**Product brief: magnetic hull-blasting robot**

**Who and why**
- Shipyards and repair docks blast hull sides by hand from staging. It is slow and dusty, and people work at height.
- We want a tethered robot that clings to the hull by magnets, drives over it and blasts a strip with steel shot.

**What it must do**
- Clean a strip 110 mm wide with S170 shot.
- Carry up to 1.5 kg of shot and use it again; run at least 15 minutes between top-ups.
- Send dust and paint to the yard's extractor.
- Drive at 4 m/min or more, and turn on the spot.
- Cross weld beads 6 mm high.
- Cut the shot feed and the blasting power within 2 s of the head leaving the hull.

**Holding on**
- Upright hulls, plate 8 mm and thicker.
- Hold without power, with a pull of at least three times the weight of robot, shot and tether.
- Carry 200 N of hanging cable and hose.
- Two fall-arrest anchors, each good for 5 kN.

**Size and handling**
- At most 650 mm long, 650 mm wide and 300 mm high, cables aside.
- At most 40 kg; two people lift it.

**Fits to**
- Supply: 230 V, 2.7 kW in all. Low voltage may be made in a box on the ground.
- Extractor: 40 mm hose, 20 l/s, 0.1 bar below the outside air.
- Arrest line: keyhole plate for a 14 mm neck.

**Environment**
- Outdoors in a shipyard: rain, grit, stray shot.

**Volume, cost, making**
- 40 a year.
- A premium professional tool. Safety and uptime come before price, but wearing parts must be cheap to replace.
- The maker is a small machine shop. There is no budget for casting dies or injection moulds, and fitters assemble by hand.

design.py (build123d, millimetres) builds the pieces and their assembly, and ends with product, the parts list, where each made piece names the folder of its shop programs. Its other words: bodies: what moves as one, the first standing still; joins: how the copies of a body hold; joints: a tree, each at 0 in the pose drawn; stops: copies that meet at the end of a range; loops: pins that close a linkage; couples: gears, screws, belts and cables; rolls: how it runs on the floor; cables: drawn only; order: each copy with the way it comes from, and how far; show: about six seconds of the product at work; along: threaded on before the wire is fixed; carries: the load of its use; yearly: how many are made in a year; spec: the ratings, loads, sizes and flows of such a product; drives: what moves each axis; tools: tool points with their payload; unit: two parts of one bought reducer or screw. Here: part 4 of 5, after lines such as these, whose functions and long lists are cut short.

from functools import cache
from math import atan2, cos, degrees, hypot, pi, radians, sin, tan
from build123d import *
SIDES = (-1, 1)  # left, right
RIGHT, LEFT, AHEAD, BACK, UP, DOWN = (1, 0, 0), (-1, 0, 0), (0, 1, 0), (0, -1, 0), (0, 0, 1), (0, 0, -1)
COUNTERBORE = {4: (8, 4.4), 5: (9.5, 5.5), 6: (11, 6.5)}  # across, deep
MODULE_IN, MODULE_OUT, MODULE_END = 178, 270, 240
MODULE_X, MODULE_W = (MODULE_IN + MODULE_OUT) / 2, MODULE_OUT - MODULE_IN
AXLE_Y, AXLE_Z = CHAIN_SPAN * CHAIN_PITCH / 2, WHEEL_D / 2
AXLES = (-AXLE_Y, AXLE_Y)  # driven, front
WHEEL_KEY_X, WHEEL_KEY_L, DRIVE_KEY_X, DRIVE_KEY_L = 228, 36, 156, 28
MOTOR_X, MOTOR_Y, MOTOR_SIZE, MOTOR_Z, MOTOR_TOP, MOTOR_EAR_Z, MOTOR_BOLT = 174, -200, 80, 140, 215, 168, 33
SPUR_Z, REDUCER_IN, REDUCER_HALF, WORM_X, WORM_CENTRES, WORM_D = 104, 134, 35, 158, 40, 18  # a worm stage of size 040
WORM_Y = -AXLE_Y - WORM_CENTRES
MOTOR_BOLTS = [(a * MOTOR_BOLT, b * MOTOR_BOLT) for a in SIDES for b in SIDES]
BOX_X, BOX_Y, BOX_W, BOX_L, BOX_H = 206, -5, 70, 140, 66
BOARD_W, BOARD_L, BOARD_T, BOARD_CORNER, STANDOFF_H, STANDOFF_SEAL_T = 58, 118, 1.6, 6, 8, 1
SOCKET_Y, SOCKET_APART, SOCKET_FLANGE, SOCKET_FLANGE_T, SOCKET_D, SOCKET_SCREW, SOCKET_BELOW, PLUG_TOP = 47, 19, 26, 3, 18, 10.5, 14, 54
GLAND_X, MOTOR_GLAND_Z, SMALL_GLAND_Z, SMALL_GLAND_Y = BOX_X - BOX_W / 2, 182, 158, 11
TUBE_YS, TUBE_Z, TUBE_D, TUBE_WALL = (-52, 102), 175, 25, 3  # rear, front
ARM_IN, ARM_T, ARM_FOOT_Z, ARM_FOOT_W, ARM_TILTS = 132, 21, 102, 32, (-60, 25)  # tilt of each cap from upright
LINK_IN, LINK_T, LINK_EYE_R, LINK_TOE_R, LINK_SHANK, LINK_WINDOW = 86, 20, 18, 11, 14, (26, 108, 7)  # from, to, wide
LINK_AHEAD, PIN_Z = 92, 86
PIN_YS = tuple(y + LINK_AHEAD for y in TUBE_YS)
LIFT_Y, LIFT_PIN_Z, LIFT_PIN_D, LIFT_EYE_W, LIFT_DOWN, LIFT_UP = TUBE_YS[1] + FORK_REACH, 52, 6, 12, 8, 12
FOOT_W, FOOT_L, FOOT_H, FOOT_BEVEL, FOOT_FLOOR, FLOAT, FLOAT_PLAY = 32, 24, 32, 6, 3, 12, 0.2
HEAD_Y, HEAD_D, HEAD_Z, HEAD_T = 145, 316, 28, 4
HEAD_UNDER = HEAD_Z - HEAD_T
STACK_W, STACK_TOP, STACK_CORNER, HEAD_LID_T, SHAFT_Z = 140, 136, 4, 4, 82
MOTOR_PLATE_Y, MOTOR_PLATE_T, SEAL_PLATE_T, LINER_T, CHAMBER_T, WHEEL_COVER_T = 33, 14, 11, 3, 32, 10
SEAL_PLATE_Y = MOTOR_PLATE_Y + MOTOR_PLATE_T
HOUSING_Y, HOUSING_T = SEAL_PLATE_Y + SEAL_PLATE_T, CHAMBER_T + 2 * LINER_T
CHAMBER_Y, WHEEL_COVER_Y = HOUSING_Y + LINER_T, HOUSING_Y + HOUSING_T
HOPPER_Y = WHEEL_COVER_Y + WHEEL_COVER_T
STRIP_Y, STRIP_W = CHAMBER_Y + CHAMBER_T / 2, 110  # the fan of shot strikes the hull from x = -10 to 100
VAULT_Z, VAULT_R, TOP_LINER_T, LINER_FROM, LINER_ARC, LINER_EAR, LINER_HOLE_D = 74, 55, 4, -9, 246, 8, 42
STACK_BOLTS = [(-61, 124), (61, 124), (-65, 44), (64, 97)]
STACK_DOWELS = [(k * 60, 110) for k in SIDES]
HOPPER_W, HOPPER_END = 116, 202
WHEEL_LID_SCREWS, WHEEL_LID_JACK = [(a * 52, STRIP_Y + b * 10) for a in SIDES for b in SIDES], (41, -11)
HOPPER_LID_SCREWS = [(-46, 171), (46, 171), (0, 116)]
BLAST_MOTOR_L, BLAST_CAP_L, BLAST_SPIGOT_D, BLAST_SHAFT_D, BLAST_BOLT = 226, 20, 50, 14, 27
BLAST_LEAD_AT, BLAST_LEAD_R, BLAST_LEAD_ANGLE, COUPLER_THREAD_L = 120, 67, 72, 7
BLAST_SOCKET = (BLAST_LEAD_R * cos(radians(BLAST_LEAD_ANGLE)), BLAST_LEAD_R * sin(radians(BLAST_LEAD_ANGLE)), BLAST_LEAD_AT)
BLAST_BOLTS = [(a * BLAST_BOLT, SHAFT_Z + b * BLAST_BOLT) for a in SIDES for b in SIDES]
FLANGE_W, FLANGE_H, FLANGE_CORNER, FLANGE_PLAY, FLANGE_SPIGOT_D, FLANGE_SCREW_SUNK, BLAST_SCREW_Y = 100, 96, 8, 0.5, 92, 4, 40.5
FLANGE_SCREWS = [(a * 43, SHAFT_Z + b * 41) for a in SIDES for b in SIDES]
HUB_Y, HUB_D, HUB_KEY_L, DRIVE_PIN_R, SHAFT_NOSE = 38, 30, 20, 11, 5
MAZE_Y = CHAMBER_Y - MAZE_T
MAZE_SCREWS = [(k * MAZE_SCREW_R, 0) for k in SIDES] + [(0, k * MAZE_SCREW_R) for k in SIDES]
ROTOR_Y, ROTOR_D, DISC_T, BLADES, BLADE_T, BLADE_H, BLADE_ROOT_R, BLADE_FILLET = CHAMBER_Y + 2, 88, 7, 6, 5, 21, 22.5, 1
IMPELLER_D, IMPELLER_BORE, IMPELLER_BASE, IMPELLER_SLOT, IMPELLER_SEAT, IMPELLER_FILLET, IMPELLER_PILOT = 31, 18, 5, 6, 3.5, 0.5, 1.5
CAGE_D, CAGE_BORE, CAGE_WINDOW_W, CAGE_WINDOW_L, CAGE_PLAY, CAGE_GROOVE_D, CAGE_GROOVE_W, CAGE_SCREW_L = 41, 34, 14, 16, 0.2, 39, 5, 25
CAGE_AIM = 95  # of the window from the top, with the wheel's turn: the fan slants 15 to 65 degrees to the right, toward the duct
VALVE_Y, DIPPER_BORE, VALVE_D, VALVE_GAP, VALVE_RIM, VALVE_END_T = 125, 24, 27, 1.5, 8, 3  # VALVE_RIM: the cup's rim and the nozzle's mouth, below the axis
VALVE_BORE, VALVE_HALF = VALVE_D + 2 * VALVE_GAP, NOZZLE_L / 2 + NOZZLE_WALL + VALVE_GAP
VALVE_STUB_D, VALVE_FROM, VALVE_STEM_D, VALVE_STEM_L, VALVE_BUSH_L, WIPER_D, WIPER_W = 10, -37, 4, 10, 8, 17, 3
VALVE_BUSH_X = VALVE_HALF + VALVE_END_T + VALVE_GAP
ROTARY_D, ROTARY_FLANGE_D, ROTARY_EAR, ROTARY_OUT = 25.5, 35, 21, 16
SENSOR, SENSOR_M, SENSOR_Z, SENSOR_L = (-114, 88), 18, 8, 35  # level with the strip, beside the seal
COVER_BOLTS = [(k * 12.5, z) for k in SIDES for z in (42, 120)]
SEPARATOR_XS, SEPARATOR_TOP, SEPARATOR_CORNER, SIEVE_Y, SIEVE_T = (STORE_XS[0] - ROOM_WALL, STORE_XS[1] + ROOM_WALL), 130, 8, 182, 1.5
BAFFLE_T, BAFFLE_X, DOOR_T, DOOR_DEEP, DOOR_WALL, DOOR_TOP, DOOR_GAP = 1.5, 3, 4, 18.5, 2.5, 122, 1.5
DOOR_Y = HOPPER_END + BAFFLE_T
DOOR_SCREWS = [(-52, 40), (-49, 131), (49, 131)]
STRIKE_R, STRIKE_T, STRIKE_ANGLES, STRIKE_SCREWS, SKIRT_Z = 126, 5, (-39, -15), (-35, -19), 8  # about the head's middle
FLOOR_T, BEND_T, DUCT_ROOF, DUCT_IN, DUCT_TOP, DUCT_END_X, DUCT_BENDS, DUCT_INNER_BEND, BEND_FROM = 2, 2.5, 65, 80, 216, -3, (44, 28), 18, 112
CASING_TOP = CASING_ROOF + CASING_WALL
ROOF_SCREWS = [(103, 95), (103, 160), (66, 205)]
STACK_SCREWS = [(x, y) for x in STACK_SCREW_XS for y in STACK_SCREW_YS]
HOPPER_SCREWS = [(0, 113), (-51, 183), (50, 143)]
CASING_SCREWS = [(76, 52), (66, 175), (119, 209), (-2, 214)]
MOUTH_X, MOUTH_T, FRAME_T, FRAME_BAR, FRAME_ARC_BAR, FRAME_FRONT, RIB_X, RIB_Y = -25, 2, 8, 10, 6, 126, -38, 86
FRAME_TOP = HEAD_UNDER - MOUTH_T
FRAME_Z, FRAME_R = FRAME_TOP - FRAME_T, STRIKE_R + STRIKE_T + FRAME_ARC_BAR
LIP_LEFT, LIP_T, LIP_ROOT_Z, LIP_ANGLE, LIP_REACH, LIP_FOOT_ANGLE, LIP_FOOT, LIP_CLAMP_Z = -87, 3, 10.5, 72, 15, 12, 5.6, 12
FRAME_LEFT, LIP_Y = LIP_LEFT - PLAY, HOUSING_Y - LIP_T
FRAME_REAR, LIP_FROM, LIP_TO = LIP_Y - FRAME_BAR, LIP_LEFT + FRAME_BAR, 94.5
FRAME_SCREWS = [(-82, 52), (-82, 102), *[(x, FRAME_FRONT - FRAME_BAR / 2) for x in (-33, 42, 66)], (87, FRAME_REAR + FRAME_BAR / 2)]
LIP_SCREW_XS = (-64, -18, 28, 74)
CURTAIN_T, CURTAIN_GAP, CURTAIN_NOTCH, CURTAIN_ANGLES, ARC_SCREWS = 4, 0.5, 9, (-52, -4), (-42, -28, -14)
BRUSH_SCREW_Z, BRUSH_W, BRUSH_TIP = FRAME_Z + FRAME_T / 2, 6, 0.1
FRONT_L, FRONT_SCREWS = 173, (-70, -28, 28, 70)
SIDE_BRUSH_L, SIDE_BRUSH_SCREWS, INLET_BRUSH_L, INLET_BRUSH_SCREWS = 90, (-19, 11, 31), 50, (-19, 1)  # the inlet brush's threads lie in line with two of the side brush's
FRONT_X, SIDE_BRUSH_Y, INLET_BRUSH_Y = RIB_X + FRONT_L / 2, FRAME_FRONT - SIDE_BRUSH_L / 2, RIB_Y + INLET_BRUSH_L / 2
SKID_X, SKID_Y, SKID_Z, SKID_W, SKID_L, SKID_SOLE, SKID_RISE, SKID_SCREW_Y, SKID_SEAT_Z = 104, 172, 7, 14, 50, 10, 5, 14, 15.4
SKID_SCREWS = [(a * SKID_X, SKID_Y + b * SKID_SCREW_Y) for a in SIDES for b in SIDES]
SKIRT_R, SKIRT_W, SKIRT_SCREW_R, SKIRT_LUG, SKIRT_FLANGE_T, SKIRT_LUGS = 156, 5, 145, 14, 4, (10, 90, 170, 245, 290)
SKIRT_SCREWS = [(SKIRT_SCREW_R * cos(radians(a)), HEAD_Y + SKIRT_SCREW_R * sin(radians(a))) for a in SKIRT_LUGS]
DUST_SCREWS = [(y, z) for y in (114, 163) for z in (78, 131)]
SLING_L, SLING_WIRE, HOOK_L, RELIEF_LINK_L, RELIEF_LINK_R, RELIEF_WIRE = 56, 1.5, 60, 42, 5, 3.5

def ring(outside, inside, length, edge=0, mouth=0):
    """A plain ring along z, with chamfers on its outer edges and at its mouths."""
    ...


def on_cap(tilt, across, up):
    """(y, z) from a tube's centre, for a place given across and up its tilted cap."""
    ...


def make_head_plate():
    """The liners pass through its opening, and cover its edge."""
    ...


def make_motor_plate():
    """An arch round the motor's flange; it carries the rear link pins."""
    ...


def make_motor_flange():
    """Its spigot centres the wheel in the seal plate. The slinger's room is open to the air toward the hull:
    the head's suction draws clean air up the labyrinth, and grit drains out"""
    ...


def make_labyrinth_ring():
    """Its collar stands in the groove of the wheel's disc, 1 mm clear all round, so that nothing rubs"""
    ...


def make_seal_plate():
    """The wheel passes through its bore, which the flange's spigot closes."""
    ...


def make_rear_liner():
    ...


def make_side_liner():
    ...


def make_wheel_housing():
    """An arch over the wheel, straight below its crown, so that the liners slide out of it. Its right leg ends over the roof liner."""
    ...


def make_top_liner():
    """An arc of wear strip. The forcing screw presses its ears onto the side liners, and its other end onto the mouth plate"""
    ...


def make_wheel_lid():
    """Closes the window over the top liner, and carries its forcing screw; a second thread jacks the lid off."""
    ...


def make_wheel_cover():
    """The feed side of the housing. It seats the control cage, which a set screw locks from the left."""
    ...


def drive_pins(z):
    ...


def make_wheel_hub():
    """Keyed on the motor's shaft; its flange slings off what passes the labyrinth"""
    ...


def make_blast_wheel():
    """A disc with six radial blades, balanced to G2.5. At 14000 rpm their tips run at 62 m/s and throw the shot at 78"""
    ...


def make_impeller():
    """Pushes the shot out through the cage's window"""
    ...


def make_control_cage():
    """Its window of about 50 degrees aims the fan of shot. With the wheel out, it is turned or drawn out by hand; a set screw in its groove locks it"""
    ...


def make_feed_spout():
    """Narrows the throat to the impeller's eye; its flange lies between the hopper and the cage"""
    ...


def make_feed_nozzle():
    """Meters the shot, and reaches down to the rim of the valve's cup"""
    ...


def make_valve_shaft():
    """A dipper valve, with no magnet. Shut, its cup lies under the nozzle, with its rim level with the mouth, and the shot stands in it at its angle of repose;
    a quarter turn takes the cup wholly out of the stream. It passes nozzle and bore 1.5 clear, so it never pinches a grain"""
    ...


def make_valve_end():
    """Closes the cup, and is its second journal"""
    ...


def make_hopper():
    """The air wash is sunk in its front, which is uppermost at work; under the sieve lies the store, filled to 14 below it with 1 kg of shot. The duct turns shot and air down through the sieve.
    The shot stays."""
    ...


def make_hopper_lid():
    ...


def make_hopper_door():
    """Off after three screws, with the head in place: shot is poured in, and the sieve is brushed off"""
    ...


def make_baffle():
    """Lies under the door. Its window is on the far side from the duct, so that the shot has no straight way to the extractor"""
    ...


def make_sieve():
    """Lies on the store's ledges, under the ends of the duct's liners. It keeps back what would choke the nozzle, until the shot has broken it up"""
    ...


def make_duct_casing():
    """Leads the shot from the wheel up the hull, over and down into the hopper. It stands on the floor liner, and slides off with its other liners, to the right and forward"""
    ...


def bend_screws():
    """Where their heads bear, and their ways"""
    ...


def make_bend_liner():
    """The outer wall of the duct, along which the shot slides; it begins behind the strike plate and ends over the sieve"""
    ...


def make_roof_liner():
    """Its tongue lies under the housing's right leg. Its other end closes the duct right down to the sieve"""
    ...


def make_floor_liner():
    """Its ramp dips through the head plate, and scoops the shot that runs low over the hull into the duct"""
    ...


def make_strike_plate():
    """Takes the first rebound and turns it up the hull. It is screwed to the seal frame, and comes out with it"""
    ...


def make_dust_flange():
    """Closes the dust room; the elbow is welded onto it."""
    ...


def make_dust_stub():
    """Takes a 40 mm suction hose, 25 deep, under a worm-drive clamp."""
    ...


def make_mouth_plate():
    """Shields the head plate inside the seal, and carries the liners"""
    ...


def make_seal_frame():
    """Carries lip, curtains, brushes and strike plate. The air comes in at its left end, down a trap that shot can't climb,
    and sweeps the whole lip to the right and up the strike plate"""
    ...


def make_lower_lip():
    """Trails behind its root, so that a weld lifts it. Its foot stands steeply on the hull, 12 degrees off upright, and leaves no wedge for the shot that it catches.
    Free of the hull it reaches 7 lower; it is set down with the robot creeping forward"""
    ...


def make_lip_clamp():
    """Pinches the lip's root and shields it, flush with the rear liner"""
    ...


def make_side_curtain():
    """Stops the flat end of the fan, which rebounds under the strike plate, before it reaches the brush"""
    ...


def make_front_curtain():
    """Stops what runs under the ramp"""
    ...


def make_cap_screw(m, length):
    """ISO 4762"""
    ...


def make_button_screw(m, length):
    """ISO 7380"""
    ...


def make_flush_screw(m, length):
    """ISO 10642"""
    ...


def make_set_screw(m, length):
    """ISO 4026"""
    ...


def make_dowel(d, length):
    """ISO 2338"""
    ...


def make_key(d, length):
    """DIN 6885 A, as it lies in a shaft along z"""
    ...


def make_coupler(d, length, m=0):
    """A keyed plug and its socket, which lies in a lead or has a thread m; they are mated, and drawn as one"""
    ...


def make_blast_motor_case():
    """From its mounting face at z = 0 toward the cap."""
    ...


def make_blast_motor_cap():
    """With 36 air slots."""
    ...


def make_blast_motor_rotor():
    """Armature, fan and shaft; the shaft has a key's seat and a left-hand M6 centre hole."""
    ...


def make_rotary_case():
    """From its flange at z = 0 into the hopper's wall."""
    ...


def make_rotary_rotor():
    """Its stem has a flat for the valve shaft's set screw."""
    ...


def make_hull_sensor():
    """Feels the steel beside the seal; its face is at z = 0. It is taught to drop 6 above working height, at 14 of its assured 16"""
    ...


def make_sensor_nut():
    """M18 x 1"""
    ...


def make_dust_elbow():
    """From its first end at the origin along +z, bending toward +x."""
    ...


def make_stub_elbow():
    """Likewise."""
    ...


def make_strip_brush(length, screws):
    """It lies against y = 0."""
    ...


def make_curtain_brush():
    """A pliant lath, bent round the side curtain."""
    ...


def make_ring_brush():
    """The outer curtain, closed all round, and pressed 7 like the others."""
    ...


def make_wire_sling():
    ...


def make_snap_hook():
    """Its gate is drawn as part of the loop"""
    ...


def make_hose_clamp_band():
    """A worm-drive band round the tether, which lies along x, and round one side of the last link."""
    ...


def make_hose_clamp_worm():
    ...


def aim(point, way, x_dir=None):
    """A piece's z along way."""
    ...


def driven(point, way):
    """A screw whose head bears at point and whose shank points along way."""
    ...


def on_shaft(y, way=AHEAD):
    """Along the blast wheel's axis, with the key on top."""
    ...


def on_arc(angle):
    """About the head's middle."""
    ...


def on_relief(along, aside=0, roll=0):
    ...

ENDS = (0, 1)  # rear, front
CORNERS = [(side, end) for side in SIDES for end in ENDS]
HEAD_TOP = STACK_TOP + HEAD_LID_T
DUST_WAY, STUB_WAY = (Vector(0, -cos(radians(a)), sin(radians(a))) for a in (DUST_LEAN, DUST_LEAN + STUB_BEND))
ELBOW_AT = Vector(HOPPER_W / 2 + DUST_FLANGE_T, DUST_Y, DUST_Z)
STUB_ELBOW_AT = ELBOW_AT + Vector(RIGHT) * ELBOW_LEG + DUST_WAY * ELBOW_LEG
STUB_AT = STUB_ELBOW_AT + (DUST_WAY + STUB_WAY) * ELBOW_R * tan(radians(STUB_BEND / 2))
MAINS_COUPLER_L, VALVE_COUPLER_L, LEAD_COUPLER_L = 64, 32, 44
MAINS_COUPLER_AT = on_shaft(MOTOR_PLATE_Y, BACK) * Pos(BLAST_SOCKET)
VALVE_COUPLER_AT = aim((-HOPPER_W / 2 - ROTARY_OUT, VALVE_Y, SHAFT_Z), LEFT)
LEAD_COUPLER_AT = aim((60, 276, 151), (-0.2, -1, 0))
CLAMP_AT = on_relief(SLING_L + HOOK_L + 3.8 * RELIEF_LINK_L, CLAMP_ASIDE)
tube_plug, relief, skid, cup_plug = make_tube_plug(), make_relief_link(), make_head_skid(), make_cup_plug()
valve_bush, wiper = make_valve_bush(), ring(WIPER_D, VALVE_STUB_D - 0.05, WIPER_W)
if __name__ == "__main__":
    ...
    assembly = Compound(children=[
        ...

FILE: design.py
        Pos(0, HEAD_Y, HEAD_UNDER) * make_head_plate(),  # Head plate-1
        Pos(0, MOTOR_PLATE_Y, 0) * make_motor_plate(),  # Motor plate-1
        Pos(0, SEAL_PLATE_Y, 0) * make_seal_plate(),  # Seal plate-1

        Pos(0, HOUSING_Y, 0) * make_rear_liner(),  # Rear liner-1
        Pos(0, CHAMBER_Y + CHAMBER_T, 0) * make_side_liner(),  # Side liner-1
        Pos(0, HOUSING_Y, 0) * make_wheel_housing(),  # Wheel housing-1
        Pos(0, STRIP_Y, VAULT_Z) * Rot(0, -LINER_FROM, 0) * make_top_liner(),  # Top liner-1
        Pos(0, WHEEL_COVER_Y, 0) * make_wheel_cover(),  # Wheel cover-1
        *[aim((x, MOTOR_PLATE_Y + 2, z), AHEAD) * make_dowel(6, 70) for x, z in STACK_DOWELS],  # Housing dowel
        *[driven((x, MOTOR_PLATE_Y, z), AHEAD) * make_cap_screw(5, 70) for x, z in STACK_BOLTS],  # Housing screw
        Pos(0, STRIP_Y, STACK_TOP) * make_wheel_lid(),  # Wheel lid-1
        *[driven((x, y, HEAD_TOP), DOWN) * make_flush_screw(4, 12) for x, y in WHEEL_LID_SCREWS + HOPPER_LID_SCREWS],  # Head lid screw
        Pos(0, STRIP_Y, VAULT_Z + VAULT_R + TOP_LINER_T + 6) * make_set_screw(4, 6),  # Liner forcing screw-1
        on_shaft(MOTOR_PLATE_Y, BACK) * make_blast_motor_case(),  # Blast motor case-1
        on_shaft(MOTOR_PLATE_Y - 80, BACK) * ring(96, 56, 90),  # Blast motor stator-1
        on_shaft(MOTOR_PLATE_Y, BACK) * make_blast_motor_rotor(),  # Blast motor rotor-1
        on_shaft(MOTOR_PLATE_Y - BLAST_MOTOR_L, BACK) * make_blast_motor_cap(),  # Blast motor cap-1
        Pos(0, MOTOR_PLATE_Y, 0) * make_motor_flange(),  # Motor flange-1
        *[driven((x, BLAST_SCREW_Y, z), BACK) * make_cap_screw(6, 20) for x, z in BLAST_BOLTS],  # Blast motor screw
        *[driven((x, MOTOR_PLATE_Y + FLANGE_SCREW_SUNK, z), AHEAD) * make_cap_screw(5, 20) for x, z in FLANGE_SCREWS],  # Flange screw
        on_shaft(MAZE_Y) * make_labyrinth_ring(),  # Labyrinth ring-1
        *[on_shaft(CHAMBER_Y) * Pos(x, y, 0) * make_flush_screw(4, 10) for x, y in MAZE_SCREWS],  # Labyrinth screw
        on_shaft((HUB_Y + ROTOR_Y) / 2) * make_key(BLAST_SHAFT_D, HUB_KEY_L),  # Hub key-1
        on_shaft(HUB_Y) * make_wheel_hub(),  # Wheel hub-1
        *[on_shaft(ROTOR_Y) * Pos(point) * make_dowel(4, 16) for point in drive_pins(-7)],  # Drive dowel
        on_shaft(ROTOR_Y) * make_blast_wheel(),  # Blast wheel-1
        on_shaft(ROTOR_Y + DISC_T) * make_impeller(),  # Impeller-1
        on_shaft(ROTOR_Y + DISC_T + IMPELLER_BASE) * make_cap_screw(6, 20),  # Wheel screw-1
        on_shaft(HOPPER_Y, BACK) * Rot(0, 0, CAGE_AIM) * make_control_cage(),  # Control cage-1
        driven((-CAGE_GROOVE_D / 2 - CAGE_SCREW_L, WHEEL_COVER_Y + WHEEL_COVER_T / 2, SHAFT_Z), RIGHT) * make_set_screw(4, CAGE_SCREW_L),  # Cage screw-1
        on_shaft(HOPPER_Y) * make_feed_spout(),  # Feed spout-1
        Pos() * make_hopper(),  # Hopper-1
        *[driven((x, WHEEL_COVER_Y + COUNTERBORE[4][1], z), AHEAD) * make_cap_screw(4, 16) for x, z in COVER_BOLTS],  # Wheel cover screw
        aim((0, VALVE_Y, SHAFT_Z), RIGHT, DOWN) * make_valve_shaft(),  # Valve shaft-1
        aim((VALVE_HALF, VALVE_Y, SHAFT_Z), RIGHT) * make_valve_end(),  # Valve end-1
        Pos() * make_feed_nozzle(),  # Feed nozzle-1
        *[aim((s * VALVE_BUSH_X, VALVE_Y, SHAFT_Z), (s, 0, 0)) * valve_bush for s in SIDES],  # Valve bush
        *[aim((s * VALVE_BUSH_X, VALVE_Y, SHAFT_Z), (s, 0, 0)) * wiper for s in SIDES],  # Valve wiper
        driven((VALVE_FROM + 5, VALVE_Y, SHAFT_Z + 1.5 + 4), DOWN) * make_set_screw(3, 4),  # Valve set screw-1
        aim((-HOPPER_W / 2, VALVE_Y, SHAFT_Z), RIGHT, DOWN) * make_rotary_case(),  # Valve actuator case-1
        aim((-HOPPER_W / 2, VALVE_Y, SHAFT_Z), RIGHT, DOWN) * make_rotary_rotor(),  # Valve actuator rotor-1
        *[driven((-HOPPER_W / 2 - 2, VALVE_Y, SHAFT_Z + k * ROTARY_EAR), RIGHT) * make_button_screw(3, 8) for k in SIDES],  # Valve actuator screw
        Pos(*SENSOR, SENSOR_Z) * make_hull_sensor(),  # Hull sensor-1
        aim((*SENSOR, HEAD_UNDER), DOWN, AHEAD) * make_sensor_nut(),  # Sensor nut-1
        Pos(0, 0, STACK_TOP) * make_hopper_lid(),  # Hopper lid-1
        Pos(0, SIEVE_Y, 0) * make_sieve(),  # Sieve-1
        Pos(0, HOPPER_END, 0) * make_baffle(),  # Baffle-1
        Pos(0, DOOR_Y, 0) * make_hopper_door(),  # Hopper door-1
        *[driven((x, DOOR_Y + DOOR_T, z), BACK) * make_button_screw(4, 16) for x, z in DOOR_SCREWS],  # Door screw
        Pos() * make_duct_casing(),  # Duct casing-1
        Pos(0, 0, HEAD_Z) * make_floor_liner(),  # Floor liner-1
        Pos() * make_bend_liner(),  # Bend liner-1
        Pos(0, 0, DUCT_ROOF) * make_roof_liner(),  # Roof liner-1
        *[driven(point, way) * make_button_screw(4, 6) for point, way in [*[((x, y, CASING_TOP), DOWN) for x, y in ROOF_SCREWS], *bend_screws()]],  # Duct screw
        *[driven((x, y, HEAD_UNDER), UP) * make_flush_screw(4, 16) for x, y in STACK_SCREWS + HOPPER_SCREWS + CASING_SCREWS],  # Head plate screw
        Pos(HOPPER_W / 2, 0, 0) * make_dust_flange(),  # Dust flange-1
        aim(ELBOW_AT, RIGHT, DUST_WAY) * make_dust_elbow(),  # Dust elbow-1
        aim(STUB_ELBOW_AT, DUST_WAY, DUST_WAY.cross(Vector(RIGHT))) * make_stub_elbow(),  # Stub elbow-1
        aim(STUB_AT, STUB_WAY) * make_dust_stub(),  # Dust stub-1
        *[driven((ELBOW_AT.X, y, z), LEFT) * make_button_screw(4, 10) for y, z in DUST_SCREWS],  # Dust flange screw
        Pos(0, 0, FRAME_TOP) * make_mouth_plate(),  # Mouth plate-1
        Pos(0, 0, FRAME_Z) * make_seal_frame(),  # Seal frame-1
        *[driven((x, y, FRAME_Z), UP) * make_flush_screw(4, 14) for x, y in FRAME_SCREWS],  # Seal frame screw
        on_arc(STRIKE_ANGLES[0]) * make_strike_plate(),  # Strike plate-1
        *[on_arc(angle) * driven((FRAME_R, 0, BRUSH_SCREW_Z), LEFT) * make_button_screw(4, 10) for angle in STRIKE_SCREWS],  # Strike screw
        on_arc(CURTAIN_ANGLES[0]) * make_side_curtain(),  # Side curtain-1
        on_arc(CURTAIN_ANGLES[0]) * make_curtain_brush(),  # Curtain brush-1
        Pos(FRONT_X, FRAME_FRONT, 0) * make_front_curtain(),  # Front curtain-1
        Pos(FRONT_X, FRAME_FRONT + CURTAIN_T, 0) * make_strip_brush(FRONT_L, FRONT_SCREWS),  # Front brush-1
        Pos(FRAME_LEFT, SIDE_BRUSH_Y, 0) * Rot(0, 0, 90) * make_strip_brush(SIDE_BRUSH_L, SIDE_BRUSH_SCREWS),  # Side brush-1
        Pos(RIB_X, INLET_BRUSH_Y, 0) * Rot(0, 0, 90) * make_strip_brush(INLET_BRUSH_L, INLET_BRUSH_SCREWS),  # Inlet brush-1
        *[on_arc(angle) * driven((FRAME_R + CURTAIN_T + BRUSH_W, 0, BRUSH_SCREW_Z), LEFT) * make_button_screw(4, 14) for angle in ARC_SCREWS],  # Curtain screw
        *[driven((FRONT_X + x, FRAME_FRONT + CURTAIN_T + BRUSH_W, BRUSH_SCREW_Z), BACK) * make_button_screw(4, 16) for x in FRONT_SCREWS],  # Brush screw
        *[driven((RIB_X - BRUSH_W, INLET_BRUSH_Y + y, BRUSH_SCREW_Z), RIGHT) * make_button_screw(4, 16) for y in INLET_BRUSH_SCREWS],  # Brush screw
        *[driven((FRAME_LEFT - BRUSH_W, SIDE_BRUSH_Y + y, BRUSH_SCREW_Z), RIGHT) * make_button_screw(4, 16) for y in SIDE_BRUSH_SCREWS],  # Brush screw
        Pos(0, LIP_Y, 0) * make_lower_lip(),  # Lower lip-1
        Pos(0, LIP_Y + LIP_T, 0) * make_lip_clamp(),  # Lip clamp-1
        *[driven((x, FRAME_REAR, BRUSH_SCREW_Z), AHEAD) * make_button_screw(4, 16) for x in LIP_SCREW_XS],  # Lip screw
        *[Pos(s * SKID_X, SKID_Y, 0) * skid for s in SIDES],  # Head skid
        *[driven((x, y, SKID_SEAT_Z), UP) * make_cap_screw(4, 12) for x, y in SKID_SCREWS],  # Skid screw
        Pos(0, HEAD_Y, 0) * make_ring_brush(),  # Ring brush-1
        *[driven((x, y, HEAD_UNDER - SKIRT_FLANGE_T), UP) * make_button_screw(4, 8) for x, y in SKIRT_SCREWS],  # Ring brush screw

        on_relief(0, 0, 90) * make_wire_sling(),  # Wire sling-1
        on_relief(SLING_L) * make_snap_hook(),  # Snap hook-1
        *[on_relief(SLING_L + HOOK_L + n * RELIEF_LINK_L, 0, 90 * (n + 1)) * relief for n in range(4)],  # Relief chain link
        CLAMP_AT * make_hose_clamp_band(),  # Hose clamp band-1
        CLAMP_AT * make_hose_clamp_worm(),  # Hose clamp worm-1
        MAINS_COUPLER_AT * make_coupler(22, MAINS_COUPLER_L, 16),  # Mains coupler-1
        VALVE_COUPLER_AT * make_coupler(15, VALVE_COUPLER_L, 12),  # Valve coupler-1
        LEAD_COUPLER_AT * make_coupler(12, LEAD_COUPLER_L),  # Lead coupler-1
    ])


# ---------------------------------------------------------------- the product

def copies(name, *numbers):
    return [f"{name}-{n}" for n in numbers]


def first(name, count):
    return copies(name, *range(1, count + 1))


def share(name, side, count):
    """One side's copies of a piece, where each side has so many."""
    return copies(name, *range(count * (side > 0) + 1, count * (side > 0) + count + 1))


def one(name, side):
    return share(name, side, 1)[0]


def handed(name, side):
    """The one copy of a left or a right piece."""
    return f"{HAND[side].title()} {name}-1"


def made(name, material, finish, **more):
    return {name: {"folder": name.lower().replace(" ", "_"), "material": material, "finish": finish, **more}}


def bought(name, what, **more):
    return {name: {"bought": what, **more}}


def thread(male, d, pitch, start, end):
    return {"male": male, "d": d, "pitch": pitch, "from": list(start), "to": list(end)}


def put(names, way=None, travel=40, **more):
    names = [names] if isinstance(names, str) else names
    return {"put": names, **({"from": list(way), "travel": travel} if way else {}), **more}


def group(name, *steps):
    return {"group": name, "steps": list(steps)}


ALU, STAINLESS, WEAR, ALLOY, TOOL_STEEL = "aluminium 6061-T6", "stainless steel 304", "wear steel 450 HB", "alloy steel 42CrMo4", "tool steel O1"
BLUE, CLEAR, SATIN, GREY, SLATE = "#0a8fe0 anodised", "aluminium", "#b4b5ab anodised", "#4b5258 anodised", "#22303f anodised"
POWDER = "#4b5258 paint"
BLACK, PALE, RUBBER = "black plastic", "#b9bdb0 plastic", "black rubber"
GEARMOTOR = "geared brushless DC motor 24 V 120 W 3000 rpm, 80 frame, with Hall encoder, 0.5 N m power-off brake and 200:1 spur and worm reducer of size 040"
BLAST_MOTOR = "universal motor 230 V 2400 W 14000 rpm, class I with earth terminal, with speed control, suppression, soft start and thermal cut-out"
ACTUATOR = "linear actuator 24 V 10 W 200 N, 20 mm stroke, self-locking, with limit switches and potentiometer"
ROTARY = "geared rotary actuator 24 V 6 W 0.25 N m, 90 degrees, with return spring and position sensor"
BLACK_SCREWS = ("Head lid screw", "Door screw", "Liner forcing screw", "Housing screw", "Flange screw", "Cage screw", "Labyrinth screw", "Duct screw", "Valve set screw", "Arm foot screw",
                "Strike screw")
LOCKED_SCREWS = ("Valve actuator screw", "Valve set screw", "Dust flange screw", "Ring brush screw", "Brush screw", "Lip screw", "Liner forcing screw", "Blast motor screw", "Housing screw",
                 "Wheel cover screw", "Seal frame screw", "Head plate screw", "Lift foot screw", "Rear link screw", "Front link screw", "Magnet screw", "Reducer screw", "Shoe screw",
                 "Socket screw", "Fork pinch screw", "Front wall screw", "Guard screw", "Flange screw", "Cage screw", "Labyrinth screw", "Duct screw", "Skid screw", "Strike screw", "Curtain screw")
HOSE_CLAMP = "worm-drive hose clamp 16-27"
HAND = {-1: "left", 1: "right"}


def fastener(name, size):
    """Screws are A2 stainless, but for the dark ones."""
    bright = name.endswith(("screw", "washer", "shim", "nut")) and name not in BLACK_SCREWS
    return bought(name, size + " with thread lock" * (name in LOCKED_SCREWS), **({"finish": "stainless steel"} if bright else {}))


PIECES = {}

for entry in [
    *[made(name, ALU, SLATE) for name in ("Left inner plate", "Right inner plate", "Left outer plate", "Right outer plate", "Front wall", "Rear wall", "Rear cover")],
    *[made(name, ALU, BLUE) for name in ("Deck", "Left deck", "Rear deck", "Anchor bollard", "Connector box", "Left box lid", "Right box lid")],
    *[made(name, ALU, CLEAR) for name in ("Bridge", "Bearing cup", "Drive cup", "Wheel rim", "Magnet cover", "Magnet strip", "Seal frame", "Handle tube", "Handle bar", "Handle post")],
    *[made(name, ALU, SATIN) for name in ("Frame lug", "Rear arm", "Front post", "Tube cap", "Tube sleeve", "Head link", "Fork clamp", "Fork plate", "Fork tie", "Fork spacer")],
    *[made(name, ALU, GREY) for name in ("Lift foot", "Motor plate", "Motor flange", "Seal plate", "Wheel housing", "Wheel lid", "Wheel cover", "Hopper", "Hopper lid", "Hopper door",
                                         "Baffle", "Duct casing")],
    made("Head plate", ALU, GREY, threads=[thread(False, SENSOR_M, 1, (SENSOR[0], SENSOR[1] - HEAD_Y, 0), (SENSOR[0], SENSOR[1] - HEAD_Y, HEAD_T))]),
    *[made(name, STAINLESS, "stainless steel") for name in ("Axle sleeve", "Rear link pin", "Front link pin", "Sieve", "Feed nozzle")],
    *[made(name, ALU, POWDER) for name in ("Dust flange", "Dust stub")],
    *[made(name, WEAR, "blackened steel") for name in ("Side liner", "Rear liner", "Top liner", "Strike plate", "Floor liner", "Bend liner", "Roof liner", "Mouth plate", "Lip clamp")],
    *[made(name, ALLOY, "blackened steel") for name in ("Drive axle", "Front axle", "Wheel hub", "Labyrinth ring")],
    *[made(name, TOOL_STEEL, "blackened steel") for name in ("Blast wheel", "Impeller", "Control cage", "Feed spout")],
    *[made(name, "acetal (POM)", "white plastic") for name in ("Chain shoe", "Head skid", "Valve bush")],
    made("Cross tube", ALU, "polished aluminium"),
    made("Magnet yoke", "mild steel S235", "zinc steel"), made("Chain guard", "aluminium 5052-H32", SLATE),
    *[made(name, "brass C360", "brass") for name in ("Valve shaft", "Valve end")],
    made("Tyre", "rubber NBR", RUBBER), made("Lid gasket", "foam", RUBBER), made("Gland pad", "rubber EPDM", RUBBER),
    *[made(name, "rubber NR", RUBBER) for name in ("Lower lip", "Side curtain", "Front curtain")],
    made("Driver board", "FR4", "green plastic"),

    *[fastener(name, size) for size, names in {
        "ISO7380 M2.5x6": ["Socket screw"], "ISO7380 M3x8": ["Rear deck screw", "Rear cover screw", "Valve actuator screw"], "ISO7380 M3x10": ["Box lid screw"],
        "ISO7380 M3x12": ["Deck screw"], "ISO7380 M4x6": ["Board screw", "Duct screw"], "ISO7380 M4x8": ["Ring brush screw", "Guard screw"],
        "ISO7380 M4x10": ["Dust flange screw", "Strike screw"], "ISO7380 M4x14": ["Curtain screw"],
        "ISO7380 M4x16": ["Inner plate screw", "Outer plate screw", "Door screw", "Brush screw", "Lip screw"],
        "ISO7380 M6x16": ["Shoe screw"], "ISO7380 M6x20": ["Front wall screw"], "ISO4762 M4x12": ["Lug screw", "Lift foot screw", "Skid screw"], "ISO4762 M4x16": ["Wheel cover screw"],
        "ISO4762 M4x40": ["Arm foot screw"], "ISO4762 M5x16": ["Tube cap screw", "Fork tie screw"], "ISO4762 M5x20": ["Flange screw"],
        "ISO4762 M5x25": ["Fork pinch screw"], "ISO4762 M5x45": ["Arm side screw"], "ISO4762 M5x40": ["Motor screw"],
        "ISO4762 M5x50": ["Reducer screw"], "ISO4762 M5x70": ["Housing screw"], "ISO4762 M6x20": ["Blast motor screw"],
        "ISO4762 M6x45": ["Magnet screw"], "ISO4762 M6x50": ["Rear link screw"], "ISO4762 M6x60": ["Front link screw"], "ISO10642 M4x10": ["Labyrinth screw"],
        "ISO10642 M4x12": ["Head lid screw"], "ISO10642 M4x14": ["Seal frame screw"], "ISO10642 M4x16": ["Fork plate screw", "Head plate screw"],
        "ISO10642 M5x35": ["Handle screw"], "ISO4026 M3x4": ["Valve set screw"],
        "ISO4026 M4x6": ["Liner forcing screw"], "ISO4026 M4x25": ["Cage screw"], "ISO2338 4x12": ["Bridge dowel"], "ISO2338 4x16": ["Drive dowel"],
        "ISO2338 6x70": ["Housing dowel"], "ISO7089 M6": ["Shoe washer", "Magnet shim"], "DIN6799 5": ["Pin clip"], "INSERT M6x12": ["Shoe insert"],
        "BEARING 6202": ["Bearing outer ring", "Bearing inner ring"]}.items() for name in names],  # the bearings are sealed, 2RS
    bought("Wheel screw", "socket head screw M6 x 20, 12.9, left-hand thread, with thread lock", material=ALLOY, finish="blackened steel",
           threads=[thread(True, 6, 1, (0, 0, 0), (0, 0, -20))]),  # left-handed, here and in the motor's shaft
    bought("Tube plug", "ribbed plug for tube 25 x 3", material="LDPE", finish=BLACK), bought("Cup plug", "push-in plug for a 25 hole", material="LDPE", finish=BLACK),
    bought("Bollard screw", "ISO4762 M8x35 with thread lock", finish="brass"),  # yellow zinc
    *[bought(name, "wide washer DIN 9021 M6", material=STAINLESS, finish="stainless steel") for name in ("Link washer", "Slot washer")],
    *[bought(name, f"parallel key DIN 6885 A 5 x 5 x {length}", material="steel C45", finish="steel")
      for name, length in (("Wheel key", WHEEL_KEY_L), ("Drive key", DRIVE_KEY_L), ("Hub key", HUB_KEY_L))],
    *[bought(name, f"grooved clevis pin 6 x {length}", material=STAINLESS, finish="stainless steel") for name, length in (("Upper clevis pin", 57), ("Lower clevis pin", 38))],
    bought("Lip seal", "rotary shaft seal DIN 3760 20 x 37 x 6", material="rubber NBR", finish=RUBBER, grams=6),
    bought("Valve wiper", "steel-backed wiper ring 10 x 17 x 3", material="rubber NBR", finish=RUBBER, grams=1),
    bought("Standoff seal", "bonded sealing washer M4", material=STAINLESS, finish="stainless steel"),
    bought("Tube bush", "flanged polymer plain bush 25 x 28 x 21.5", material="acetal (POM)", finish="dark grey plastic"),
    bought("Pin bush", "polymer plain bush 12 x 14 x 20", material="acetal (POM)", finish="dark grey plastic"),
    bought("Sprocket", "sprocket 06B-1, 18 hardened teeth, bore 16 with keyway, zinc flake coated", material="steel C45", finish="zinc steel"),
    bought("Drive chain", "steel roller chain 06B-1, 92 links, zinc flake coated, 1.9 kN working load", material="steel C45", finish="zinc steel", grams=360),
    bought("Magnet", "NdFeB magnet N52 50 x 40 x 15, nickel plated", finish="nickel", grams=225),
    *[bought(f"{hand} reducer case", GEARMOTOR, material="aluminium A380", finish="#26242a paint", grams=1100,
             threads=[thread(False, 5, 0.8, (s * (MOTOR_X - MODULE_IN) + x, MOTOR_Y + AXLE_Y + y, MOTOR_Z - AXLE_Z), (s * (MOTOR_X - MODULE_IN) + x, MOTOR_Y + AXLE_Y + y, MOTOR_Z - AXLE_Z - 14))
                      for x, y in MOTOR_BOLTS]) for s, hand in ((-1, "Left"), (1, "Right"))],
    bought("Reducer worm wheel", GEARMOTOR, material="phosphor bronze", finish="bronze", grams=380),
    bought("Reducer worm", GEARMOTOR, material="case-hardening steel 16MnCr5", finish="steel", grams=140),
    bought("Drive motor case", GEARMOTOR, material="aluminium A380", finish="#26242a paint", grams=400),
    bought("Drive motor stator", GEARMOTOR, finish="copper", grams=450), bought("Drive motor rotor", GEARMOTOR, finish="steel", grams=280),
    bought("Drive motor Hall encoder", GEARMOTOR, finish="green plastic", grams=10), bought("Drive motor brake", GEARMOTOR, finish="steel", grams=220),
    bought("Blast motor case", BLAST_MOTOR, material="aluminium A380", finish="#c3cbca paint", grams=900,
           threads=[thread(False, 6, 1, (x, z - SHAFT_Z, 0), (x, z - SHAFT_Z, 15)) for x, z in BLAST_BOLTS]
           + [thread(False, 16, 1.5, BLAST_SOCKET, (*BLAST_SOCKET[:2], BLAST_LEAD_AT - COUPLER_THREAD_L - 1))]),
    bought("Blast motor stator", BLAST_MOTOR, finish="copper", grams=1400),
    bought("Blast motor rotor", BLAST_MOTOR, finish="steel", grams=1300, threads=[thread(False, 6, 1, (0, 0, MOTOR_PLATE_Y - ROTOR_Y - SHAFT_NOSE), (0, 0, MOTOR_PLATE_Y - ROTOR_Y - SHAFT_NOSE + 16))]),
    bought("Blast motor cap", BLAST_MOTOR, material="PA6-GF30", finish="#9c2f36 plastic", grams=35),
    bought("Lift actuator case", ACTUATOR, finish="#b9bcb8 paint", grams=230), bought("Lift actuator rod", ACTUATOR, material="aluminium 6063-T6", finish="aluminium", grams=40),
    bought("Valve actuator case", ROTARY, finish="blackened steel", grams=90, threads=[thread(False, 12, 1, (0, 0, -ROTARY_OUT), (0, 0, COUPLER_THREAD_L + 1 - ROTARY_OUT))]),
    bought("Valve actuator rotor", ROTARY, finish="steel", grams=20),
    bought("Standoff", "hexagon standoff M4 x 8, male and female", material="brass C360", finish="nickel",
           threads=[thread(True, 4, 0.7, (0, 0, 0), (0, 0, -8)), thread(False, 4, 0.7, (0, 0, STANDOFF_H), (0, 0, STANDOFF_H - 6))]),
    bought("Motor gland", "cable gland M16 x 1.5, IP68", material="PA6", finish=BLACK, threads=[thread(True, 16, 1.5, (0, 0, 0), (0, 0, -8))]),
    bought("Small gland", "cable gland M12 x 1.5, IP68", material="PA6", finish=BLACK, threads=[thread(True, 12, 1.5, (0, 0, 0), (0, 0, -8))]),
    bought("Box vent", "membrane vent M12 x 1.5, IP68", material="PA6", finish=BLACK, threads=[thread(True, 12, 1.5, (0, 0, 0), (0, 0, -6))]),
    bought("Mains coupler", "keyed socket with its plug, 250 V 16 A, 2 poles and earth, IP68", finish=BLACK, grams=45, threads=[thread(True, 16, 1.5, (0, 0, 0), (0, 0, -COUPLER_THREAD_L))]),
    bought("Valve coupler", "keyed socket with its plug, 8 poles, 2 A, IP67", finish=BLACK, grams=14, threads=[thread(True, 12, 1, (0, 0, 0), (0, 0, -COUPLER_THREAD_L))]),
    bought("Lead coupler", "keyed in-line plug and socket, 5 poles, 2 A, IP67", finish=BLACK, grams=14),
    *[entry for socket_, plug_, poles in (("Socket", "Plug", "7 poles, 10 A"), ("Pendant socket", "Pendant plug", "6 poles, 5 A")) for entry in (
        bought(socket_, f"keyed circular socket, {poles}, IP67, with square flange and its seal", finish=BLACK, grams=20, threads=[thread(True, SOCKET_D, 1, (0, 0, 6), (0, 0, 15))]),
        bought(plug_, f"keyed circular plug, {poles}, IP67, with cable clamp", finish=BLACK, grams=35, threads=[thread(False, SOCKET_D, 1, (0, 0, 6), (0, 0, 15))]))],
    bought("Socket cap", "dust cap for a circular socket, on its chain", finish="dark grey plastic", grams=6),
    bought("Hull sensor", "inductive proximity sensor M18 x 1, non-flush, 20 mm range, with teach-in, 3-wire PNP 24 V 200 mA, IP67", finish="nickel", grams=35,
           threads=[thread(True, SENSOR_M, 1, (0, 0, 7), (0, 0, SENSOR_L))]),
    bought("Sensor nut", "thin nut M18 x 1, 24 across flats", material="brass C360", finish="nickel", threads=[thread(False, SENSOR_M, 1, (0, 0, 0), (0, 0, 4))]),
    bought("Dust elbow", "weld elbow 40 x 1.5, 90 degrees, with tangents", material=ALU, finish=POWDER),
    bought("Stub elbow", "weld elbow 40 x 1.5, 45 degrees", material=ALU, finish=POWDER),
    *[bought(name, f"lath strip brush {length}, nylon bristles 21 long", finish=BLACK, grams=round(0.1 * length))
      for name, length in (("Front brush", FRONT_L), ("Side brush", SIDE_BRUSH_L), ("Inlet brush", INLET_BRUSH_L))],
    bought("Curtain brush", "pliant lath strip brush 120, nylon bristles 21 long", finish=BLACK, grams=12),
    bought("Ring brush", "ring brush 312 with five lugs, nylon bristles", finish=BLACK, grams=130),
    *[bought(name, what, material=STAINLESS, finish="stainless steel") for name, what in (
        ("Wire sling", "wire rope sling 1.5 mm"), ("Snap hook", "snap hook 60"), ("Relief chain link", "long link chain 3.5 mm"), ("Hose clamp worm", HOSE_CLAMP))],
    bought("Hose clamp band", HOSE_CLAMP, material=STAINLESS, finish="stainless steel", flexible=True),
]:
    PIECES.update(entry)


def axle_parts(side, end):
    """What turns with the rear (0) or the front (1) axle."""
    return [one(("Drive axle", "Front axle")[end], side), *share("Bearing inner ring", side, 4)[end::2],
            *[share(name, side, 2)[end] for name in ("Wheel key", "Wheel rim", "Tyre", "Sprocket", "Axle sleeve")]]


def link_name(side, end):
    return f"{HAND[side]} {('rear', 'front')[end]} link"


GEARMOTOR_PARTS = ("Reducer worm wheel", "Reducer worm", "Drive motor case", "Drive motor stator", "Drive motor rotor", "Drive motor Hall encoder", "Drive motor brake")
BODIES = {
    "frame": first("Cross tube", 2),
    **{f"{HAND[s]} rear axle": [*axle_parts(s, 0), one("Drive key", s), one("Reducer worm wheel", s)] for s in SIDES},
    **{f"{HAND[s]} front axle": axle_parts(s, 1) for s in SIDES},
    **{f"{HAND[s]} worm": [one("Reducer worm", s)] for s in SIDES},
    **{f"{HAND[s]} rotor": [one("Drive motor rotor", s)] for s in SIDES},
    **{link_name(s, end): [share(name, s, 2)[end] for name in ("Head link", "Tube bush", "Pin bush")] for s, end in CORNERS},
    "head": [copy for name, count in {
        "Head plate": 1, "Motor plate": 1, "Seal plate": 1, "Rear liner": 1, "Side liner": 1, "Wheel housing": 1, "Top liner": 1, "Wheel cover": 1, "Housing dowel": 2, "Housing screw": 4,
        "Wheel lid": 1, "Head lid screw": 7, "Liner forcing screw": 1, "Blast motor case": 1, "Blast motor stator": 1, "Blast motor cap": 1, "Blast motor screw": 4,
        "Motor flange": 1, "Flange screw": 4, "Labyrinth ring": 1, "Labyrinth screw": 4, "Control cage": 1, "Cage screw": 1, "Feed spout": 1, "Hopper": 1, "Wheel cover screw": 4,
        "Valve bush": 2, "Valve wiper": 2, "Feed nozzle": 1, "Valve actuator case": 1, "Valve actuator screw": 2, "Valve coupler": 1, "Mains coupler": 1, "Hopper lid": 1, "Sieve": 1, "Baffle": 1,
        "Hopper door": 1, "Door screw": 3, "Hull sensor": 1, "Sensor nut": 1, "Duct casing": 1, "Floor liner": 1, "Bend liner": 1, "Roof liner": 1, "Duct screw": 5, "Head plate screw": 11,
        "Dust flange": 1, "Dust elbow": 1, "Stub elbow": 1, "Dust stub": 1, "Dust flange screw": 4, "Mouth plate": 1, "Seal frame": 1, "Seal frame screw": 6, "Strike plate": 1, "Strike screw": 2,
        "Side curtain": 1, "Front curtain": 1, "Curtain brush": 1, "Front brush": 1, "Inlet brush": 1, "Side brush": 1, "Curtain screw": 3, "Brush screw": 9, "Lower lip": 1, "Lip clamp": 1, "Lip screw": 4,
        "Head skid": 2, "Skid screw": 4, "Ring brush": 1, "Ring brush screw": 5, "Lift foot": 1, "Lift foot screw": 4,
        "Rear link pin": 2, "Front link pin": 2, "Link washer": 4, "Rear link screw": 2, "Front link screw": 2}.items() for copy in first(name, count)],
    "lift pin": ["Lower clevis pin-1", *first("Slot washer", 2), "Pin clip-2"],
    "blast wheel": ["Blast motor rotor-1", "Hub key-1", "Wheel hub-1", *first("Drive dowel", 2), "Blast wheel-1", "Impeller-1", "Wheel screw-1"],
    "valve": ["Valve shaft-1", "Valve end-1", "Valve set screw-1", "Valve actuator rotor-1"],
    "lift case": ["Lift actuator case-1"],
    "lift rod": ["Lift actuator rod-1"],
}


def module_joins(s):
    cups = [one("Drive cup", s), *share("Bearing cup", s, 3)]
    plates = [handed("inner plate", s)] * 2 + [handed("outer plate", s)] * 2
    return [*[[cup_, plate, "press"] for cup_, plate in zip(cups, plates)],
            *[[seal, cup_, "press"] for seal, cup_ in zip(share("Lip seal", s, 4), cups)],
            *[[plug_, cup_, "press"] for plug_, cup_ in zip(share("Cup plug", s, 3), cups[1:])],
            *[[inner, axle_parts(s, n % 2)[0], "press"] for n, inner in enumerate(share("Bearing inner ring", s, 4))],
            *[[dowel, share("Bridge", s, 2)[n % 2], "press"] for n, dowel in enumerate(share("Bridge dowel", s, 4))],
            *[[insert_, one("Chain shoe", s), "press"] for insert_ in share("Shoe insert", s, 2)],  # melted in
            [one("Lid gasket", s), one("Connector box", s), "glue"],  # self-adhesive
            [one("Valve bush", s), "Hopper-1", "press"], [one("Valve wiper", s), one("Valve bush", s), "press"],
            *[[tyre_, rim_, "glue"] for tyre_, rim_ in zip(share("Tyre", s, 2), share("Wheel rim", s, 2))],  # bonded
            *[[piece, one("Magnet yoke", s), "glue"] for piece in [*share("Magnet", s, 4), one("Magnet cover", s)]], [one("Magnet strip", s), one("Magnet cover", s), "glue"],
            *[[one("Handle tube", s), bar_, "weld"] for bar_ in share("Handle bar", s, 2)],  # TIG
            *[[share(name, s, 2)[end], f"Cross tube-{end + 1}", how] for name, how in (("Tube cap", "clamp"), ("Tube plug", "press")) for end in ENDS],
            *[[share(bush, s, 2)[end], share("Head link", s, 2)[end], "press"] for bush in ("Tube bush", "Pin bush") for end in ENDS]]


RELIEF = ["Snap hook-1", *first("Relief chain link", 4)]
JOINS = [*module_joins(-1), *module_joins(1), ["Fork clamp-1", "Cross tube-2", "clamp"],
         *[[dowel, "Motor plate-1", "press"] for dowel in first("Housing dowel", 2)], *[[dowel, "Wheel hub-1", "press"] for dowel in first("Drive dowel", 2)],
         ["Valve end-1", "Valve shaft-1", "glue"], ["Feed nozzle-1", "Hopper-1", "glue"],  # retaining compound
         ["Dust elbow-1", "Dust flange-1", "weld"], ["Stub elbow-1", "Dust elbow-1", "weld"], ["Dust stub-1", "Stub elbow-1", "weld"],  # TIG
         ["Wire sling-1", "Cross tube-1", "tie"], ["Wire sling-1", RELIEF[0], "linked"], ["Hose clamp band-1", RELIEF[-1], "clamp"],
         *[[b, a, "linked"] for a, b in zip(RELIEF, RELIEF[1:])]]


def hinge(name, on, moves, at, axis, **more):
    return {"name": name, "type": "hinge", "on": on, "moves": moves, "at": list(at), "axis": list(axis), **more}


JOINTS = [
    *[joint for s in SIDES for joint in (
        hinge(f"{HAND[s]} drive", "frame", f"{HAND[s]} rear axle", (s * MODULE_X, AXLES[0], AXLE_Z), LEFT),
        hinge(f"{HAND[s]} front wheel", "frame", f"{HAND[s]} front axle", (s * MODULE_X, AXLES[1], AXLE_Z), LEFT),
        hinge(f"{HAND[s]} worm", "frame", f"{HAND[s]} worm", (s * WORM_X, WORM_Y, AXLE_Z), UP),
        hinge(f"{HAND[s]} rotor", "frame", f"{HAND[s]} rotor", (s * MOTOR_X, MOTOR_Y, MOTOR_Z), UP))],
    *[hinge(link_name(s, end), "frame", link_name(s, end), (s * (LINK_IN + LINK_T / 2), TUBE_YS[end], TUBE_Z), RIGHT) for s, end in CORNERS],
    hinge("head pivot", link_name(-1, 0), "head", (-LINK_IN - LINK_T / 2, PIN_YS[0], PIN_Z), RIGHT),
    hinge("lift pivot", "frame", "lift case", (0, LIFT_Y, TUBE_Z), RIGHT),
    {"name": "head lift", "type": "slide", "on": "lift case", "moves": "lift rod", "at": [0, LIFT_Y, LIFT_PIN_Z], "axis": list(UP), "range": [-LIFT_DOWN, LIFT_UP],
     "after": {"head float.slide": 0}},
    {"name": "head float", "type": "turn-slide", "on": "head", "moves": "lift pin", "at": [0, LIFT_Y, LIFT_PIN_Z], "axis": list(UP), "about": list(RIGHT),
     "range": [-FLOAT, 0], "holds_by": "load"},  # what strikes the skids lifts the head
    hinge("blast wheel", "head", "blast wheel", (0, STRIP_Y, SHAFT_Z), BACK),
    hinge("shot valve", "head", "valve", (0, VALVE_Y, SHAFT_Z), RIGHT, range=[0, 90]),
]


def module_steps(s):
    """A drive module, built up from its inner side plate."""
    hand, out, inward = HAND[s], (s, 0, 0), (-s, 0, 0)
    rings = [list(pair) for pair in zip(share("Bearing outer ring", s, 4), share("Bearing inner ring", s, 4))]
    cups, seals, dowels = share("Bearing cup", s, 3), share("Lip seal", s, 4), share("Bridge dowel", s, 4)
    sockets, wall_screws, plugs = (1, 2) if s < 0 else (3,), share("Front wall screw", s, 4), share("Cup plug", s, 3)
    steps = [put(handed("inner plate", s)), put([one("Drive cup", s), cups[0]], out), *[put(pair, out) for pair in rings[:2]], put(seals[:2], out)]
    for n, bridge_ in enumerate(share("Bridge", s, 2)):
        steps += [group(f"{hand} bridge {n + 1}", put(bridge_), put(dowels[n], inward), put(dowels[n + 2], out)), put(f"@{hand} bridge {n + 1}", out, 100)]
    steps += [put([one("Front wall", s), one("Rear wall", s)], out, 100), put(share("Inner plate screw", s, 3) + wall_screws[:2], inward)]
    # The axles, and then the outer side, are pressed on against sleeves that bear on the inner rings through the cups' floors
    for end in ENDS:
        axle_, _, _, key, rim_, tyre_, sprocket_, sleeve_ = axle_parts(s, end)
        name = f"{hand} {('rear', 'front')[end]} wheel set"
        steps += [group(name, put(axle_), put(key, UP), put(rim_, out, 80), put(tyre_, out, 100), put(sprocket_, out, 60), put(sleeve_, out)), put("@" + name, out, 150)]
    steps += [
        put(one("Drive chain", s), in_place="wound"),  # laid on the sprockets and closed with its connecting link
        group(f"{hand} outer side", put(handed("outer plate", s)), put(cups[1:], inward), *[put(pair, inward) for pair in rings[2:]], put(seals[2:], inward),
              group(f"{hand} shoe", put(one("Chain shoe", s)), put(share("Shoe insert", s, 2), out)), put(f"@{hand} shoe", inward),
              put(share("Shoe washer", s, 2), out), put(share("Shoe screw", s, 2), out)),
        put(f"@{hand} outer side", out, 60), put(share("Outer plate screw", s, 4) + wall_screws[2:], out), put(plugs[0], inward), put(plugs[1:], out),
        put(one("Chain guard", s), DOWN), put(share("Guard screw", s, 2), out), put(one("Drive key", s), UP),
        put([handed("reducer case", s), *[one(name, s) for name in GEARMOTOR_PARTS]], inward, 100),
        put(share("Reducer screw", s, 4), inward, 60), put(share("Motor screw", s, 4), UP, 100),
        put(one("Rear cover", s), BACK), put(share("Rear cover screw", s, 4), BACK), put(["Deck-1" if s > 0 else "Left deck-1", one("Rear deck", s)], UP, 100),
        put(share("Deck screw", s, 7) + share("Rear deck screw", s, 2), UP), put(one("Anchor bollard", s), AHEAD), put(one("Bollard screw", s), AHEAD),
        put(share("Frame lug", s, 2), UP, 80), put(share("Lug screw", s, 4), UP), put([one("Rear arm", s), one("Front post", s)], UP, 100),
        put(share("Arm foot screw", s, 2), UP, 70), put(share("Arm side screw", s, 4), inward, 60),
        put(share("Handle post", s, 4), UP), group(f"{hand} handle", put(one("Handle tube", s)), put(share("Handle bar", s, 2), DOWN)), put(f"@{hand} handle", UP, 80),
        put(share("Handle screw", s, 4), UP, 50),
        put(one("Connector box", s), UP, 100), put(share("Standoff seal", s, 4), UP, 80), put(share("Standoff", s, 4), UP, 80), put(one("Driver board", s), UP, 80),
        put(share("Board screw", s, 4), UP, 80), put([one("Gland pad", s), one("Box vent", s)], inward, 20)]
    closing = [put(one("Motor gland", s), inward, 20), put(share("Small gland", s, 2), inward, 20), put(one("Lid gasket", s), UP),
               group(f"{hand} lid", put(handed("box lid", s)), put(["Pendant socket-1"] * (s < 0) + [one("Socket", s)], UP),
                     put(copies("Socket screw", *[4 * n - k for n in sockets for k in range(4)]), UP)),
               put(f"@{hand} lid", UP), put(share("Box lid screw", s, 2), UP), put(["Pendant plug-1"] * (s < 0) + [one("Plug", s)], UP)]
    return [group(f"{hand} module", *steps), put(f"@{hand} module", out, 120),
            *[step for end in ENDS for way in [(0, *on_cap(ARM_TILTS[end], 0, 1))] for step in (
                put(share("Tube cap", s, 2)[end], way, 30), put(share("Tube cap screw", s, 4)[2 * end:2 * end + 2], way, 30))], *closing]


def magnet_steps(s):
    """Yoke and cover are one before a magnet comes near."""
    return [group(f"{HAND[s]} magnets", put(one("Magnet yoke", s)), put(one("Magnet cover", s), DOWN), *[put(magnet_, (s, 0, 0), 60) for magnet_ in share("Magnet", s, 4)],
                  put(one("Magnet strip", s), (s, 0, 0)), put(share("Magnet shim", s, 2), UP)),
            put(f"@{HAND[s]} magnets", DOWN, 50), put(share("Magnet screw", s, 2), DOWN, 65)]


def from_arc(angle):
    return cos(radians(angle)), sin(radians(angle)), 0


def tube_steps(end):
    """The links of a cross tube come from the sides, with the head's pins in them."""
    steps = []
    for s in SIDES:
        name, pin = link_name(s, end), ("Rear", "Front")[end]
        link_, upper, lower = BODIES[name]
        steps += [group(name, put(link_), put([upper, lower], (s, 0, 0)), put(one(f"{pin} link pin", s), (-s, 0, 0))), put("@" + name, (s, 0, 0), 80)]
        steps += [put(share("Link washer", s, 2)[end], (s, 0, 0)), put(one(f"{pin} link screw", s), (s, 0, 0), 70)]
    return steps


ORDER = [
    put("Motor plate-1"), put(first("Housing dowel", 2), AHEAD, 80), put("Seal plate-1", AHEAD, 70), put("Wheel housing-1", AHEAD, 60),
    group("feed", put("Hopper-1"), *[group(f"{HAND[s]} valve bush", put(one("Valve bush", s)), put(one("Valve wiper", s), (-s, 0, 0))) for s in SIDES],
          group("valve", put("Valve shaft-1"), put("Valve end-1", RIGHT)), put("@right valve bush", LEFT, 90), put("@valve", LEFT, 90), put("@left valve bush", LEFT, 60),
          put(["Valve actuator case-1", "Valve actuator rotor-1"], LEFT, 50), put("Valve set screw-1", UP, 70), put([*first("Valve actuator screw", 2), "Valve coupler-1"], LEFT),
          put("Feed nozzle-1", AHEAD, 90), put("Wheel cover-1", BACK), put(first("Wheel cover screw", 4), BACK)),
    put("@feed", AHEAD, 50), put(first("Housing screw", 4), BACK, 80),
    put("Head plate-1", DOWN), put(first("Head plate screw", 7), DOWN), put("Lift foot-1", UP), put(first("Lift foot screw", 4), DOWN),
    put("Hull sensor-1", DOWN, 50), put("Sensor nut-1", DOWN), put(first("Head skid", 2), DOWN), put(first("Skid screw", 4), DOWN),
    put("Ring brush-1", DOWN), put(first("Ring brush screw", 5), DOWN),
    put("Hopper lid-1", UP), put("Wheel lid-1", UP), put(first("Head lid screw", 7), UP),
    group("dust port", put("Dust flange-1"), put("Dust elbow-1", RIGHT), put("Stub elbow-1", tuple(DUST_WAY)), put("Dust stub-1", tuple(STUB_WAY))),
    put("@dust port", path=[[4, 0, 0], [0, 0, 3], [80, 0, 0]]), put(first("Dust flange screw", 4), RIGHT, 15),
    put(["Lift actuator case-1", "Lift actuator rod-1"], UP), put("Slot washer-2", RIGHT), put("Lower clevis pin-1", RIGHT, 50), put("Slot washer-1", LEFT), put("Pin clip-2", AHEAD, 15),
    group("fork", put("Cross tube-2"), put("Fork clamp-1", LEFT, 200), put(first("Fork pinch screw", 2), UP), put("Fork plate-1", LEFT, 200), put("Fork tie-1", RIGHT), put("Fork plate-2", RIGHT, 200),
          *[put(share("Fork plate screw", s, 2) + [one("Fork tie screw", s)], (s, 0, 0)) for s in SIDES]),
    put("@fork", UP, 60), put(first("Fork spacer", 2), UP), put("Upper clevis pin-1", RIGHT, 70), put("Pin clip-1", AHEAD, 15),
    *tube_steps(1), *tube_steps(0), put("Cross tube-1", RIGHT, 320),
    *[put(share(name, s, 2), (s, 0, 0), 60) for s in SIDES for name in ("Tube sleeve", "Tube plug")],
    *module_steps(-1), *module_steps(1),
    # The wear parts go in last, and come out the same way in service
    put("Sieve-1", path=[[0, 29, 0], [-80, 0, 0], [0, 130, 0]]), put("Floor liner-1", path=[[0, 0, 24], [32, 0, 0], [0, 190, 0]]),
    group("duct", put("Duct casing-1"), put("Roof liner-1", DOWN, 50), put(first("Duct screw", 3), UP), put("Bend liner-1", DOWN, 50), put("Duct screw-4", RIGHT), put("Duct screw-5", AHEAD)),
    put("@duct", path=[[32, 0, 0], [0, 190, 0]]), put(copies("Head plate screw", 8, 9, 10, 11), DOWN),
    put("Top liner-1", DOWN, 120), put(["Rear liner-1", "Side liner-1"], DOWN, 120), put("Mouth plate-1", DOWN),
    group("seal", put("Seal frame-1"), put("Strike plate-1", UP), put("Strike screw-1", from_arc(STRIKE_SCREWS[0])), put("Strike screw-2", from_arc(STRIKE_SCREWS[1])),
          put("Lower lip-1", DOWN), put("Lip clamp-1", UP), put(first("Lip screw", 4), BACK),
          *[put(piece, from_arc(ARC_SCREWS[1])) for piece in ("Side curtain-1", "Curtain brush-1")], *[put(piece, from_arc(angle)) for piece, angle in zip(first("Curtain screw", 3), ARC_SCREWS)],
          put("Front curtain-1", AHEAD), put("Front brush-1", AHEAD), put(first("Brush screw", 4), AHEAD), put("Inlet brush-1", DOWN), put(copies("Brush screw", 5, 6), LEFT, 20),
          put("Side brush-1", LEFT), put(copies("Brush screw", 7, 8, 9), LEFT)),
    put("@seal", DOWN, 70), put(first("Seal frame screw", 6), DOWN), put("Liner forcing screw-1", UP),
    put("Feed spout-1", BACK, 90), put("Control cage-1", BACK, 90), put("Cage screw-1", path=[[-52, 0, 0], [0, -35, 0], [0, 0, 200]]),
    group("wheel unit", put("Motor flange-1"), put(["Blast motor case-1", "Blast motor stator-1", "Blast motor rotor-1", "Blast motor cap-1"], BACK, 50),
          put(first("Blast motor screw", 4), AHEAD), put("Hub key-1", UP, 80, path=[[0, 0, 3.5], [0, 30, 3.5]]),
          group("hub", put("Wheel hub-1"), put(first("Drive dowel", 2), AHEAD)), put("@hub", AHEAD, 50), put("Labyrinth ring-1", AHEAD), put(first("Labyrinth screw", 4), AHEAD),
          put("Blast wheel-1", AHEAD), put("Impeller-1", AHEAD), put("Wheel screw-1", AHEAD)),
    put("@wheel unit", BACK, 70), put(first("Flange screw", 4), BACK, 260),
    *[put(piece, path=[[0, 3, 0], [-80, 0, 0], [0, 130, 0]]) for piece in ("Baffle-1", "Hopper door-1")],
    put(first("Door screw", 3), AHEAD, 120),
    put("Mains coupler-1", BACK, 160), put("Lead coupler-1", in_place="tied"),  # it hangs in the lift's lead
    put("Snap hook-1", UP, 60), put("Wire sling-1", in_place="tied"), *[put(piece, in_place="threaded") for piece in RELIEF[1:]],
    put("Hose clamp band-1", in_place="wound"), put("Hose clamp worm-1", UP), put(first("Socket cap", 3), in_place="tied"),  # their chains go under socket screws
    *magnet_steps(-1), *magnet_steps(1),
]


def cable(d, finish, *stations, body="frame"):
    """Through stations (x, y, z), each with its heading and its body if it has its own."""
    points = [Vector(station[:3]) for station in stations]
    through = []
    for n, (point, station) in enumerate(zip(points, stations)):
        way = Vector(station[3]) if len(station) > 3 and station[3] else points[min(n + 1, len(points) - 1)] - points[max(n - 1, 0)]
        through.append([station[4] if len(station) > 4 else body, [round(k, 1) for k in point], [round(k, 2) for k in way.normalized()]])
    return {"d": d, "finish": finish, "through": through}


def gland(side, y, z, inside=0):
    """The station at a gland's mouth, or so far inside the box."""
    return side * (GLAND_X + inside if inside else GLAND_X - 26), BOX_Y + y, z, (side, 0, 0)
